We supply tooling to owners of small metal lathes, 150 to 300 mm swing, who lose time resetting the tool at every change.
We need a quick change holder for turning tools and boring bars, to fit the AXA size tool posts they already have.

1. Volume: 6,000 holders a year.
2. Post: the holder slides down onto the post from above, and the post locks it by wedge or by piston. The holder's dovetail must have 60 degree flanks, 25.40 to 25.65 mm between two 6.35 mm pins, a depth of 9.70 to 9.80 mm and a mouth of 34.4 to 35.3 mm. The post's dovetail tips are rounded 0.3 mm or more. Its top is flat and square to the dovetail.
3. Tools: square shanks from 5 to 12.7 mm and round bars from 6 to 12.7 mm, in the same holder and without adapters.
4. Cutting load: 1,000 N downwards and 400 N towards the post, at a tip standing 20 mm beyond the end of the holder. The tool must not shift.
5. Height: at least 20 mm of adjustment, turned by finger, fine enough to place the tip within 0.05 mm of spindle height.
6. Repeat: once set, a holder goes back on the post in under 10 seconds, with its tip within 0.05 mm of the old height.
7. Room: no more than 85 mm along the tool and 30 mm from front to back, counting everything that sticks out.
8. Mass: no more than 450 g without a tool, as users keep a rack of them and change them one-handed.
9. Environment: chips, cutting oil and water-based coolant, then weeks in a rack. Users will wipe on oil but do no other care.
10. Hand tools: common metric keys and spanners only.

## Design

**What the cut does to the holder**

The post fixes one face of this holder and the tools fix another. The load passes between them.

I make the body 76.2 mm long, so a tip 20 mm beyond its end is 58.1 mm from the dovetail's centre. The cut puts 1,000 N × 58.1 mm = 58 Nm on the dovetail, and the feed adds 400 N × 58.1 mm = 23 Nm. The post's lock has to carry both. The height adjuster should only set position.

The cut also tries to lever the shank out of its seat, pivoting on the end of the floor. That sets the grip I need.

**One seat for square and round tools**

A split bore holds a boring bar well, but it fits one diameter and no square shank. I choose an open slot along the front with clamp screws above and a shallow V-groove in the floor. The slot is 14.3 mm high, 1.6 mm more than the largest shank.

The groove's angle settles whether both kinds of tool fit. An 11 mm bar in a 90 degree groove touches 3.9 mm either side of centre, so the groove must be nearly 8 mm wide. A 9.5 mm shank against the back wall would then drop its front edge into it. At 140 degrees the same bar touches only 1.9 mm either side and a groove 6 mm wide is enough, but a 5 mm shank would still drop in.

So I make the groove 160 degrees and 4 mm wide. A 5 mm shank centred on it has 0.5 mm of floor along each edge. The 11 mm bar touches 1 mm either side. The 12.7 mm bar touches furthest out, 1.65 mm from the groove's centre, which is 0.35 mm inside its edge.

Two compromises follow:
- Square shanks of 8 mm or less lie centred under the screws, clear of the back wall, so the user has to line them up by eye.
- Bars of 12 and 12.7 mm touch the back wall before they centre. They seat on the front flank and that wall, up to 0.55 mm off the screw line, still under the screws' flat points.

The slot's lower inner corner is sunk 0.15 mm into floor and wall, so a sharp-edged shank seats fully.

**The thin wall between slot and dovetail**

The slot is 11.3 mm deep and the dovetail 9.75 mm, in a body 23.8 mm thick. That leaves 2.75 mm between them, or 2.6 mm at the slot's corner relief. A slot as deep as the 12.7 mm shank would leave 1.35 mm, so I let the largest shank stand 1.4 mm proud. A body 4 mm thicker would be stiffer, but it adds about 90 g and takes the holder past 450 g.

The strength comes from the ends, where the body keeps 12.5 mm behind the slot. Four screws at 5 kN pull 20 kN, acting 11.3 mm from the centre of the section behind the slot. With an area of about 584 mm² and a modulus of about 1,560 mm³:

20,000 / 584 + 20,000 × 11.3 / 1,560 = about 180 MPa

I estimate three times that in the slot's corners, near 540 MPa. Plain structural steel with a yield of 355 MPa would give way there. I use 42CrMo4 hardened to 38 HRC, with a yield near 1,050 MPa.

**Four screws from above**

M8 screws at 8 Nm press with about 8 / (0.2 × 0.008) = 5 kN each. Two of them, with friction of 0.15 on two faces, resist 2 × 5,000 × 2 × 0.15 = 3,000 N along the shank.

A short bit may reach only the two screws at one end, 7.5 and 21.5 mm in. The cut then pries about 830 N at the inner one, well under its 5 kN. The feed swings the shank forwards there with about 330 N, against friction of 2 × 0.15 × 5,000 = 1,500 N. A shank of 8 mm or less has no wall to bear on, so friction at the outer screw must hold 400 × 41.5 / 14 = about 1,190 N. That is under 1,500 N, but an oiled shank, with friction near 0.10, would hold only 1,000 N.

The screws are 20 mm long with dog points. On a 12.7 mm shank at least 8 mm of full thread stays engaged. A 16 mm screw would have only about 6 mm engaged on a 5 mm shank. The 5.2 mm point is smaller than the thread's root, so a bruised point still backs out.

**Hanging the holder from the post's top**

One option is an arm over the post with a jack screw in it. To let the body hang 20 mm below the post's top, the arm must stand 20 mm above the body, and the blank grows from 38 mm to over 60 mm tall.

A stud standing in the body does the same job with a nut that overhangs the post. The nut lands on the post's top and the body hangs from it. Turning the nut down raises the body.

The stud is M10 x 1, so 0.05 mm is 18 degrees of turn, or 3.4 mm at the rim of a 21.5 mm nut. It is 45 mm long and stands 35.6 mm above the body. Less 4.8 mm of nut, 0.2 mm of flattened washer and 8 mm of lock nut, 22.6 mm of lockable travel remains. A 40 mm stud would leave 17.6 mm.

The stud sits 7.8 mm behind the front face. On the screw line, at 5.5 mm, the nut's 19 mm stop face would reach only 0.95 mm over the post, and a broken edge there could use that up. At 7.8 mm it reaches 3.25 mm. The price is 1.25 mm of metal between thread and dovetail, and only about 0.3 mm at the countersunk mouth. If that edge chips in trials, the countersink must shrink.

The inner clamp screws are 16.6 mm from the middle, so they back out 2 mm clear of the nut's rim.

A wave washer between the nuts gives drag while the height is set. The lock nut then flattens it and, at 5 Nm, jams the nuts with about 5 / (0.2 × 0.010) = 2.5 kN. Thread locker holds the stud. I estimate that it breaks away at 20 Nm, so loosening the lock nut should not bring the stud out.

**Making 6,000 a year**

Slot, groove and dovetail all run straight through, so the body is milled from 40 x 25 mm flat bar in three set-ups. A casting would still need the same cuts on every working face. One broach stroke, guided by the slot, makes the groove and the corner relief. The groove is so flat that 0.09 mm of extra depth would widen it to 5 mm, so its width is gauged. After hardening, the dovetail's floor and flanks are ground to a position within 0.02 mm, with 0.3 mm root corners to clear the post's tips. The lower end, which meets the post first, flares by 1.5 mm. Black oxide finishes the body, and a laser then marks the clamping limit on its front face.

The knurled nut is turned from free-cutting bar. Its stop face and thread are cut in one chucking, so that they are square to each other.

The clamp screws (ISO 4028), stud (DIN 913), wave washer and lock nut (DIN 934) are bought.

**Order of assembly**

1. Wash and oil the body, and gauge the dovetail over pins.
2. Run in the four clamp screws.
3. Degrease the stud and its hole, apply thread locker, run the stud in to 3 Nm and let it cure.
4. Add the knurled nut, the wave washer and the lock nut, left loose.
5. Try the holder on a master post.

**Check against the brief**

1. Volume: not shown yet. The milling, broaching, grinding and turning suit 6,000 a year, but their cycle times are to be worked out.
2. Post fit: met for the flanks, with 25.55 mm between pins (25.40 to 25.65), and for the 9.75 mm depth (9.70 to 9.80), as both are ground within 0.02 mm. The 35.2 mm mouth is only 0.1 mm inside its upper limit, which the general tolerance of ±0.3 mm doesn't secure; the drawing must give it its own limits, and it is to be gauged. A piston post pushes on the 2.75 mm wall; to be tested.
3. Tools: round bars fit from 6 to 12.7 mm, as the largest touches 0.35 mm inside the groove's edge. Squares met from 5 to 12.7 mm, as the smallest bridges the 4 mm groove without a packing strip. Before release so flat a groove is to be tried with round bars, and with 5 mm shanks lined up by eye, which tip in if they lie more than 0.5 mm off centre.
4. Cutting load: the grip on square shanks against the back wall is met by the sums above, with 830 N against 5 kN and 330 N against 1,500 N. On those of 8 mm or less that reach only two screws, it isn't shown once they are oiled; they must be long enough to reach a third screw, which cuts the outer one's share from 1,190 N to about 470 N, or a trial must prove the friction. Round bars, which the cut also twists, are to be tested. The dovetail's hold depends on the post's lock; to be tested.
5. Height: travel met at 22.6 mm, against 20 mm. Setting to 0.05 mm is to be tested, including any creep as the lock nut is tightened.
6. Repeat and change time: to be tested.
7. Room: met, at 76.2 mm long (limit 85) and 26.8 mm front to back (limit 30). The nut stands 2.95 mm in front of the body.
8. Mass: met, at about 375 g (limit 450).
9. Environment: to be tested. Black oxide protects only while it is oiled.
10. Hand tools: met, with a 4 mm key and a 17 mm spanner.

The main weak spot is overtightening. Well-oiled threads could nearly double the screws' pull at the same torque and bring the slot's corners close to yield. So 8 Nm is a limit as well as a setting, and the user has to be told it as a pull on a plain key: about 115 N at the end of a 70 mm arm, with no pipe. Whether the slot's corners stand that pull with oiled screws is to be tested before release. As users will keep them oiled, the corner stress is first to be worked out in place of my estimate. If it nears yield, the 0.5 mm corner radii must grow, or the torque and its mark come down. The pull is laser-marked on the front face, under the slot: MAX 115 N AT 70 mm, NO PIPE. The mark has no depth to draw, so the model doesn't have it.

design.py (build123d, millimetres) builds the pieces and their assembly, and ends with product, the parts list, where each made piece names the folder of its shop programs. Its other words: bodies: what moves as one, the first standing still; joins: how the copies of a body hold; joints: a tree, each at 0 in the pose drawn; after: joints that move first; holds_by: the pair that keeps a setting, or hand, or load; flexible: thin and springy; stops: copies that meet at the end of a range; order: each copy with the way it comes from, and how far; show: about six seconds of the product at work; stands: false if it is held, hung or bolted down; mounted: what a wall, door or bench holds; comes_out: pulls right out; bends: pressed aside as the other moves; part_of: the larger machine; yearly: how many are made in a year; spec: the ratings, loads, sizes and flows of such a product; tolerances: datums, sizes and fits that matter, by piece.

FILE: design.py
"""Quick change boring and turning holder, size AXA."""
from math import cos, radians, sin, tan

from build123d import *


# Body: x along the tool slot, front face at y = 0, underside at z = 0
LENGTH, THICK, HEIGHT = 76.2, 23.8, 38.1
CORNER, EDGE = 0.8, 0.3  # chamfers across the ends, and round the front and back

# Square shanks of 3/8 to 1/2 inch bridge the groove and lie against the back wall.
# Those of 3/16 to 5/16 (8 mm) bridge it too, centred under the screws and clear of the wall.
SLOT_FLOOR, SLOT_HEIGHT, SLOT_DEPTH, SLOT_R = 11.4, 14.3, 11.3, 0.5
SLOT_ROOF = SLOT_FLOOR + SLOT_HEIGHT
RELIEF = 0.15  # the lower corner's radius is sunk into floor and wall, to clear a sharp shank
TOOL_Y = 5.5  # line of the V-groove and the clamp screws

# Round bars of 4 to 11.11 (7/16 inch) lie on both flanks of the 160 degree groove.
# Those of 12 and 12.7 seat between its front flank and the back wall, clear of the groove's edges.
VEE_WIDTH, VEE_SLOPE, VEE_R = 4, 10, 1.5
VEE_APEX = SLOT_FLOOR - VEE_WIDTH / 2 * tan(radians(VEE_SLOPE))

# AXA holder dovetail: 25.55 between two 6.35 pins; 25.40 to 25.65 fits the post
DOVE_ROOT, DOVE_MOUTH, DOVE_DEPTH, DOVE_ANGLE = 42.9, 35.2, 9.75, 60
DOVE_R = 0.3  # the grinding wheel's corner, clear of the post's tips
DOVE_FLOOR = THICK - DOVE_DEPTH
FLANK_HEIGHT = (DOVE_ROOT - DOVE_MOUTH) / 2 * tan(radians(DOVE_ANGLE))
FLARE, FLARE_ANGLE = 1.5, 30  # lead-in at the lower end, which meets the post first
LEAD_IN, LEAD_R, LEAD_START = 1.7, 2.5, 2.8  # 45 degree lead-in at the upper end, round at the roots
FLANK = Pos(DOVE_ROOT / 2, DOVE_FLOOR) * Rot(Z=90 - DOVE_ANGLE)  # y runs from the root to the lip
LEAD_ROOT, LEAD_LIP = [(FLANK * Pos(LEAD_IN - LEAD_R, y)).position for y in (LEAD_START, DOVE_DEPTH + LEAD_R)]

# Clamp screws: ISO 4028 M8 x 20
SCREW_X = (-30.6, -16.6, 16.6, 30.6)
SCREW_D, SCREW_PITCH, SCREW_LENGTH, SCREW_CHAMFER = 8, 1.25, 20, 0.8
DOG_D, DOG_LENGTH = 5.2, 4.3
SCREW_KEY, SCREW_SINK_D = 4, 9.2
SCREW_TOP = HEIGHT - 0.4
SOCKET_DEPTH, SOCKET_PLAY = 5, 0.05  # play on an ISO 2936 key

# Height stud: flat point set screw DIN 913 M10 x 1 x 45
STUD_Y = 7.8
STUD_D, STUD_PITCH, STUD_LENGTH, STUD_CHAMFER = 10, 1, 45, 0.7
STUD_KEY, STUD_SINK_D = 5, 11
STUD_POINT = 1.5  # the point's chamfer lies in the tap's lead
STUD_CORE_D = STUD_D - STUD_PITCH
STUD_TAP_DEPTH = 9.4  # blind thread; the stud is bonded in it with high-strength thread locker
STUD_DRILL_DEPTH = STUD_TAP_DEPTH + 1.5 * STUD_PITCH
STUD_FOOT = HEIGHT - STUD_TAP_DEPTH
STUD_TOP = STUD_FOOT + STUD_LENGTH

# Knurled nut, wave washer and DIN 934 lock nut
KNURL_D, KNURL_THICK, KNURL_CHAMFER = 21.5, 4.8, 0.4
KNURL_TEETH, KNURL_DEPTH, KNURL_HELIX = 84, 0.25, 30  # diamond knurl DIN 82 RGE 0.8
STOP_D, STOP_HEIGHT, STOP_R = 19, 0.6, 0.4  # raised stop face under the rim
WASHER_D, WASHER_HEIGHT = 15, 1.7  # free height when new, 1.4 once pressed flat; it only gives drag while the height is set
WASHER_BORE, WASHER_THICK, WASHER_WAVES = 10.3, 0.2, 2
NUT_FLATS, NUT_THICK, NUT_CORNER_R, NUT_TURN = 17, 8, 1, 30
KNURL_Z, NUT_Z = HEIGHT + 9.5, HEIGHT + 20.7
WASHER_Z = KNURL_Z + KNURL_THICK

STANDING = (Align.CENTER, Align.CENTER, Align.MIN)
HANGING = (Align.CENTER, Align.CENTER, Align.MAX)


def slot_section():
    """The tool slot with its V-groove and corner relief, in y and z."""
    with BuildSketch() as slot:
        Polygon((0, SLOT_FLOOR), (TOOL_Y - VEE_WIDTH / 2, SLOT_FLOOR), (TOOL_Y, VEE_APEX),
                (TOOL_Y + VEE_WIDTH / 2, SLOT_FLOOR), (SLOT_DEPTH, SLOT_FLOOR),
                (SLOT_DEPTH, SLOT_ROOF), (0, SLOT_ROOF), align=None)
        fillet(slot.vertices().group_by(Axis.X)[-1].sort_by(Axis.Y)[-1], SLOT_R)
        fillet(slot.vertices().sort_by(Axis.Y)[0], VEE_R)
        with Locations((SLOT_DEPTH + RELIEF - SLOT_R, SLOT_FLOOR - RELIEF + SLOT_R)):
            Circle(SLOT_R)
    return slot.sketch


def make_body():
    with BuildPart() as body:
        with BuildSketch(Plane.XZ) as outline:
            Rectangle(LENGTH, HEIGHT, align=(Align.CENTER, Align.MIN))
            chamfer(outline.vertices(), CORNER)
        extrude(amount=-THICK)
        chamfer(body.faces().filter_by(Axis.Y).edges(), EDGE)

        # Tool slot
        with BuildSketch(Plane.YZ):
            add(slot_section())
        extrude(amount=LENGTH / 2, both=True, mode=Mode.SUBTRACT)

        # Dovetail
        with BuildSketch() as dovetail:
            Polygon((0, DOVE_FLOOR), (DOVE_ROOT / 2, DOVE_FLOOR), (DOVE_MOUTH / 2, DOVE_FLOOR + FLANK_HEIGHT),
                    (DOVE_MOUTH / 2, THICK), (0, THICK), align=None)
            fillet(dovetail.vertices().sort_by(Axis.X)[-1], DOVE_R)
            mirror(about=Plane.YZ)
        extrude(amount=HEIGHT, mode=Mode.SUBTRACT)

        # Lower lead-in: flanks and mouth flare out
        for width, taper in ((DOVE_ROOT, 90 - DOVE_ANGLE), (DOVE_MOUTH, 0)):
            with BuildSketch(Plane.XZ.offset(-DOVE_FLOOR)):
                Trapezoid(width + 2 * FLARE + HEIGHT * tan(radians(FLARE_ANGLE)), HEIGHT, 90 - FLARE_ANGLE)  # centred on the underside
            extrude(amount=-DOVE_DEPTH, taper=taper, mode=Mode.SUBTRACT)

        # Upper lead-in: one chamfer round flanks and floor
        with BuildSketch(Plane.XY.offset(HEIGHT)):
            Polygon((0, LEAD_ROOT.Y), LEAD_ROOT, LEAD_LIP, (0, LEAD_LIP.Y), align=None)
            mirror(about=Plane.YZ)
            offset(amount=LEAD_R)
        extrude(amount=EDGE - LEAD_R, taper=45, mode=Mode.SUBTRACT)

        # Tapped holes
        with Locations([(x, TOOL_Y, HEIGHT) for x in SCREW_X]):
            CounterSinkHole(SCREW_D / 2, SCREW_SINK_D / 2, HEIGHT - SLOT_ROOF, 90)
        with Locations((0, STUD_Y, HEIGHT)):
            CounterSinkHole(STUD_D / 2, STUD_SINK_D / 2, STUD_TAP_DEPTH, 90)
            Hole(STUD_CORE_D / 2, STUD_DRILL_DEPTH)
    return body.part


def make_height_stud():
    with BuildPart() as stud:
        Cylinder(STUD_D / 2, STUD_LENGTH, align=STANDING)
        chamfer(stud.edges().sort_by(Axis.Z)[0], STUD_POINT)
        chamfer(stud.edges().sort_by(Axis.Z)[-1], STUD_CHAMFER)
        with BuildSketch(Plane.XY.offset(STUD_LENGTH)):
            RegularPolygon((STUD_KEY + SOCKET_PLAY) / 2, 6, major_radius=False)
        extrude(amount=-SOCKET_DEPTH, mode=Mode.SUBTRACT)
    return stud.part


def make_knurled_nut():
    """Its stop face overhangs the dovetail and lands on the tool post."""
    with BuildPart() as nut:
        with Locations(Pos(Z=STOP_HEIGHT)):
            Cylinder(KNURL_D / 2, KNURL_THICK - STOP_HEIGHT, align=STANDING)
        chamfer(nut.edges().filter_by(GeomType.CIRCLE), KNURL_CHAMFER)
        Cylinder(STOP_D / 2, STOP_HEIGHT, align=STANDING)
        fillet(nut.edges(Select.LAST).sort_by(Axis.Z)[-1], STOP_R)
        with Locations(Pos(Z=KNURL_THICK), Rot(X=180)):
            CounterSinkHole(STUD_D / 2, STUD_SINK_D / 2, KNURL_THICK, 90)

        # Knurl: 90 degree grooves of both hands
        for helix in (KNURL_HELIX, -KNURL_HELIX):
            with Locations(Pos(Z=(STOP_HEIGHT + KNURL_THICK) / 2)), PolarLocations(KNURL_D / 2 - KNURL_DEPTH, KNURL_TEETH):
                Box(2 * KNURL_DEPTH, 2 * KNURL_DEPTH, KNURL_THICK, rotation=(helix, 0, -45),
                    align=(Align.MIN, Align.MIN, Align.CENTER), mode=Mode.SUBTRACT)
    return nut.part


def make_clamp_screw():
    with BuildPart() as screw:
        Cylinder(SCREW_D / 2, SCREW_LENGTH - DOG_LENGTH, align=HANGING)
        chamfer(screw.edges().filter_by(GeomType.CIRCLE), SCREW_CHAMFER)
        Cylinder(DOG_D / 2, SCREW_LENGTH, align=HANGING)
        chamfer(screw.edges().sort_by(Axis.Z)[0], EDGE)
        with BuildSketch():
            RegularPolygon((SCREW_KEY + SOCKET_PLAY) / 2, 6, major_radius=False)
        extrude(amount=-SOCKET_DEPTH, mode=Mode.SUBTRACT)
        CounterSinkHole(SCREW_KEY / 4, DOG_D / 2, SOCKET_DEPTH, 120)
    return screw.part


def make_wave_washer():
    rise = (WASHER_HEIGHT - WASHER_THICK) / 2
    turn = [radians(a) for a in range(0, 360, 10)]
    with BuildPart() as washer:
        rims = [Edge.make_spline([(r * cos(a), r * sin(a), rise * (1 + cos(WASHER_WAVES * a))) for a in turn], periodic=True)
                for r in (WASHER_BORE / 2, WASHER_D / 2)]
        extrude(Face.make_surface_from_curves(*rims), WASHER_THICK, dir=(0, 0, 1))
    return washer.part


def make_lock_nut():
    with BuildPart() as nut:
        with BuildSketch():
            Circle(NUT_FLATS / 2 - EDGE)
        extrude(amount=NUT_THICK / 2, taper=-60)  # the cone that trims the corners
        with BuildSketch() as hexagon:
            RegularPolygon(NUT_FLATS / 2, 6, major_radius=False)
            fillet(hexagon.vertices(), NUT_CORNER_R)
        extrude(amount=NUT_THICK / 2, mode=Mode.INTERSECT)
        mirror(about=Plane.XY.offset(NUT_THICK / 2))
        with Locations(Pos(Z=NUT_THICK), Rot(X=180)):
            CounterSinkHole(STUD_D / 2, STUD_SINK_D / 2, NUT_THICK, 90)
    return nut.part


if __name__ == "__main__":
    assembly = Compound(children=[
        Location() * make_body(),  # Body-1
        *[Location((x, TOOL_Y, SCREW_TOP)) * make_clamp_screw() for x in SCREW_X],  # Clamp screw
        Location((0, STUD_Y, STUD_FOOT), NUT_TURN) * make_height_stud(),  # Height stud-1
        Location((0, STUD_Y, KNURL_Z)) * make_knurled_nut(),  # Knurled nut-1
        Location((0, STUD_Y, WASHER_Z)) * make_wave_washer(),  # Wave washer-1
        Location((0, STUD_Y, NUT_Z), NUT_TURN) * make_lock_nut(),  # Lock nut-1
    ])

# Travels, in degrees of turn
UP = [0, 0, 1]
FINE, COARSE = 360 / STUD_PITCH, 360 / SCREW_PITCH
SCREW_TIP = SCREW_TOP - SCREW_LENGTH
CLAMP_DOWN = (SLOT_FLOOR - SCREW_TIP) * COARSE  # the point is wider than the empty groove and lands on the floor
CLAMP_OPEN = (SLOT_ROOF - SCREW_TIP) * COARSE
CLAMP_OFF = (HEIGHT - DOG_LENGTH - SCREW_TIP) * COARSE
KNURL_DOWN = (HEIGHT - KNURL_Z) * FINE
KNURL_OFF = (STUD_TOP - KNURL_Z) * FINE
JAM = (WASHER_Z + WASHER_THICK - NUT_Z) * FINE  # lock nut toward knurled nut, until the washer is flat
LOCK_DOWN = KNURL_DOWN + JAM
LOCK_TOP = (STUD_TOP - NUT_THICK - NUT_Z) * FINE  # flush with the stud: the last setting that can be locked
LOCK_OFF = (STUD_TOP + KNURL_THICK + WASHER_HEIGHT - NUT_Z) * FINE  # off the stud and out of the knurled nut's way
SCREWS = {n: f"Clamp screw-{n}" for n in range(1, len(SCREW_X) + 1)}

# The cut acts at the tip of a 1/2 inch tool that stands out of the slot
SHANK, OVERHANG = 12.7, 20
TOOL_TIP = [-LENGTH / 2 - OVERHANG, SLOT_DEPTH - SHANK, SLOT_FLOOR + SHANK]


def thread(male, d, pitch, start, end, xs=(0,), y=0):
    return [{"male": male, "d": d, "pitch": pitch, "from": [x, y, start], "to": [x, y, end]} for x in xs]


product = {
    "name": "Quick change boring and turning holder, AXA",
    "yearly": 6000,
    "part_of": "lathe quick change tool post",
    "pieces": {
        "Body": {"folder": "body", "material": "alloy steel 42CrMo4", "finish": "blackened steel",
                 "threads": thread(False, SCREW_D, SCREW_PITCH, HEIGHT, SLOT_ROOF, SCREW_X, TOOL_Y)
                 + thread(False, STUD_D, STUD_PITCH, HEIGHT, HEIGHT - STUD_TAP_DEPTH, y=STUD_Y)},
        "Height stud": {"bought": "flat point socket set screw DIN 913 M10x1x45 45H", "material": "alloy steel", "finish": "blackened steel",
                        "grams": 23, "threads": thread(True, STUD_D, STUD_PITCH, STUD_POINT, STUD_LENGTH - STUD_CHAMFER)},
        "Knurled nut": {"folder": "knurled_nut", "material": "free-cutting steel 11SMnPb30", "finish": "blackened steel",
                        "threads": thread(False, STUD_D, STUD_PITCH, 0, KNURL_THICK)},
        "Clamp screw": {"bought": "dog point socket set screw ISO 4028 M8x20 45H", "material": "alloy steel", "finish": "blackened steel",
                        "grams": 5, "threads": thread(True, SCREW_D, SCREW_PITCH, 0, DOG_LENGTH - SCREW_LENGTH)},
        "Wave washer": {"bought": "wave spring washer 10 x 15 x 0.2", "material": "spring steel", "finish": "blackened steel",
                        "grams": 0.2, "flexible": True},
        "Lock nut": {"bought": "hexagon nut DIN 934 M10x1", "material": "steel", "finish": "zinc steel", "grams": 11,
                     "threads": thread(False, STUD_D, STUD_PITCH, 0, NUT_THICK)},
    },
    "bodies": {
        "holder": ["Body-1", "Height stud-1"],
        "adjuster": ["Knurled nut-1", "Wave washer-1"],
        "lock nut": ["Lock nut-1"],
        **{f"screw {n}": [copy] for n, copy in SCREWS.items()},
    },
    "joins": [["Height stud-1", "Body-1", "glue"],  # thread locker: about 20 Nm to break away, against 5 on the lock nut
              ["Wave washer-1", "Knurled nut-1", "rests"]],  # the washer is loose on the stud and need not turn with the nut
    "joints": [
        {"name": "height", "type": "screw", "on": "holder", "moves": "adjuster", "at": [0, STUD_Y, KNURL_Z], "axis": UP,
         "pitch": STUD_PITCH, "range": [KNURL_DOWN, KNURL_OFF], "after": {"lock": LOCK_OFF}, "comes_out": True,
         "holds_by": ["Knurled nut-1", "Lock nut-1"]},  # once run down, the lock nut jams the knurled nut through the flat washer
        {"name": "lock", "type": "screw", "on": "holder", "moves": "lock nut", "at": [0, STUD_Y, NUT_Z], "axis": UP,
         "pitch": STUD_PITCH, "range": [LOCK_DOWN, LOCK_OFF], "after": {"height": KNURL_DOWN}, "comes_out": True},
        *[{"name": f"clamp {n}", "type": "screw", "on": "holder", "moves": f"screw {n}", "at": [x, TOOL_Y, HEIGHT], "axis": UP,
           "pitch": SCREW_PITCH, "range": [CLAMP_DOWN, CLAMP_OFF], "comes_out": True} for n, x in zip(SCREWS, SCREW_X)],
    ],
    "stops": [{"joint": "height", "at": KNURL_DOWN, "between": ["Knurled nut-1", "Body-1"]},
              {"joint": "lock", "at": LOCK_DOWN, "between": ["Lock nut-1", "Wave washer-1"]},
              *[{"joint": f"clamp {n}", "at": CLAMP_DOWN, "between": [copy, "Body-1"]} for n, copy in SCREWS.items()]],
    "bends": [["Wave washer-1", "Lock nut-1"]],
    "order": [
        {"put": ["Body-1"]},
        {"put": list(SCREWS.values()), "from": UP, "travel": 25},
        {"put": ["Height stud-1"], "from": UP, "travel": 15},  # degreased, wetted with thread locker and run in to 3 Nm
        {"put": ["Knurled nut-1"], "from": UP, "travel": 30},
        {"put": ["Wave washer-1"], "from": UP, "travel": 25},
        {"put": ["Lock nut-1"], "from": UP, "travel": 20},
    ],
    "show": [
        {"move": {f"clamp {n}": CLAMP_OPEN for n in SCREWS}, "seconds": 1.5},
        {"move": {f"clamp {n}": 0 for n in SCREWS}, "seconds": 1.5},
        {"move": {"height": KNURL_DOWN, "lock": LOCK_TOP}, "seconds": 1},
        {"move": {"height": LOCK_TOP}, "seconds": 1},
        {"move": {"lock": LOCK_TOP + JAM}, "seconds": 1},
    ],
    "stands": False,
    "mounted": ["Body-1"],  # in use the tool post holds it, by the dovetail alone
    "tolerances": {"Body": {
        "general": "ISO 2768-mK",
        "datums": [[SCREW_X[-1], THICK, HEIGHT / 2], [0, SLOT_DEPTH, 0], [LENGTH / 2, THICK - DOVE_DEPTH / 2, HEIGHT / 2]],
        "features": [{"at": [0, DOVE_FLOOR, HEIGHT / 2], "place": 0.02, "ra": 0.8},
                     *[{"at": [side * (DOVE_ROOT + DOVE_MOUTH) / 4, DOVE_FLOOR + FLANK_HEIGHT / 2, HEIGHT / 2],
                        "place": 0.02, "ra": 0.8} for side in (1, -1)]]}},
    "spec": {
        "size": [LENGTH, None, STUD_TOP],
        "grams": 375,
        "mates": [["Body-1", "AXA holder"]],
        "loads": [{"on": "Body-1", "newtons": 1000, "way": [0, 0, -1], "at": TOOL_TIP},  # main cutting force
                  {"on": "Body-1", "newtons": 400, "way": [0, 1, 0], "at": TOOL_TIP},  # feed force
                  *[{"joint": f"clamp {n}", "newton_metres": 8} for n in SCREWS],
                  {"joint": "lock", "newton_metres": 5}],
    },
}
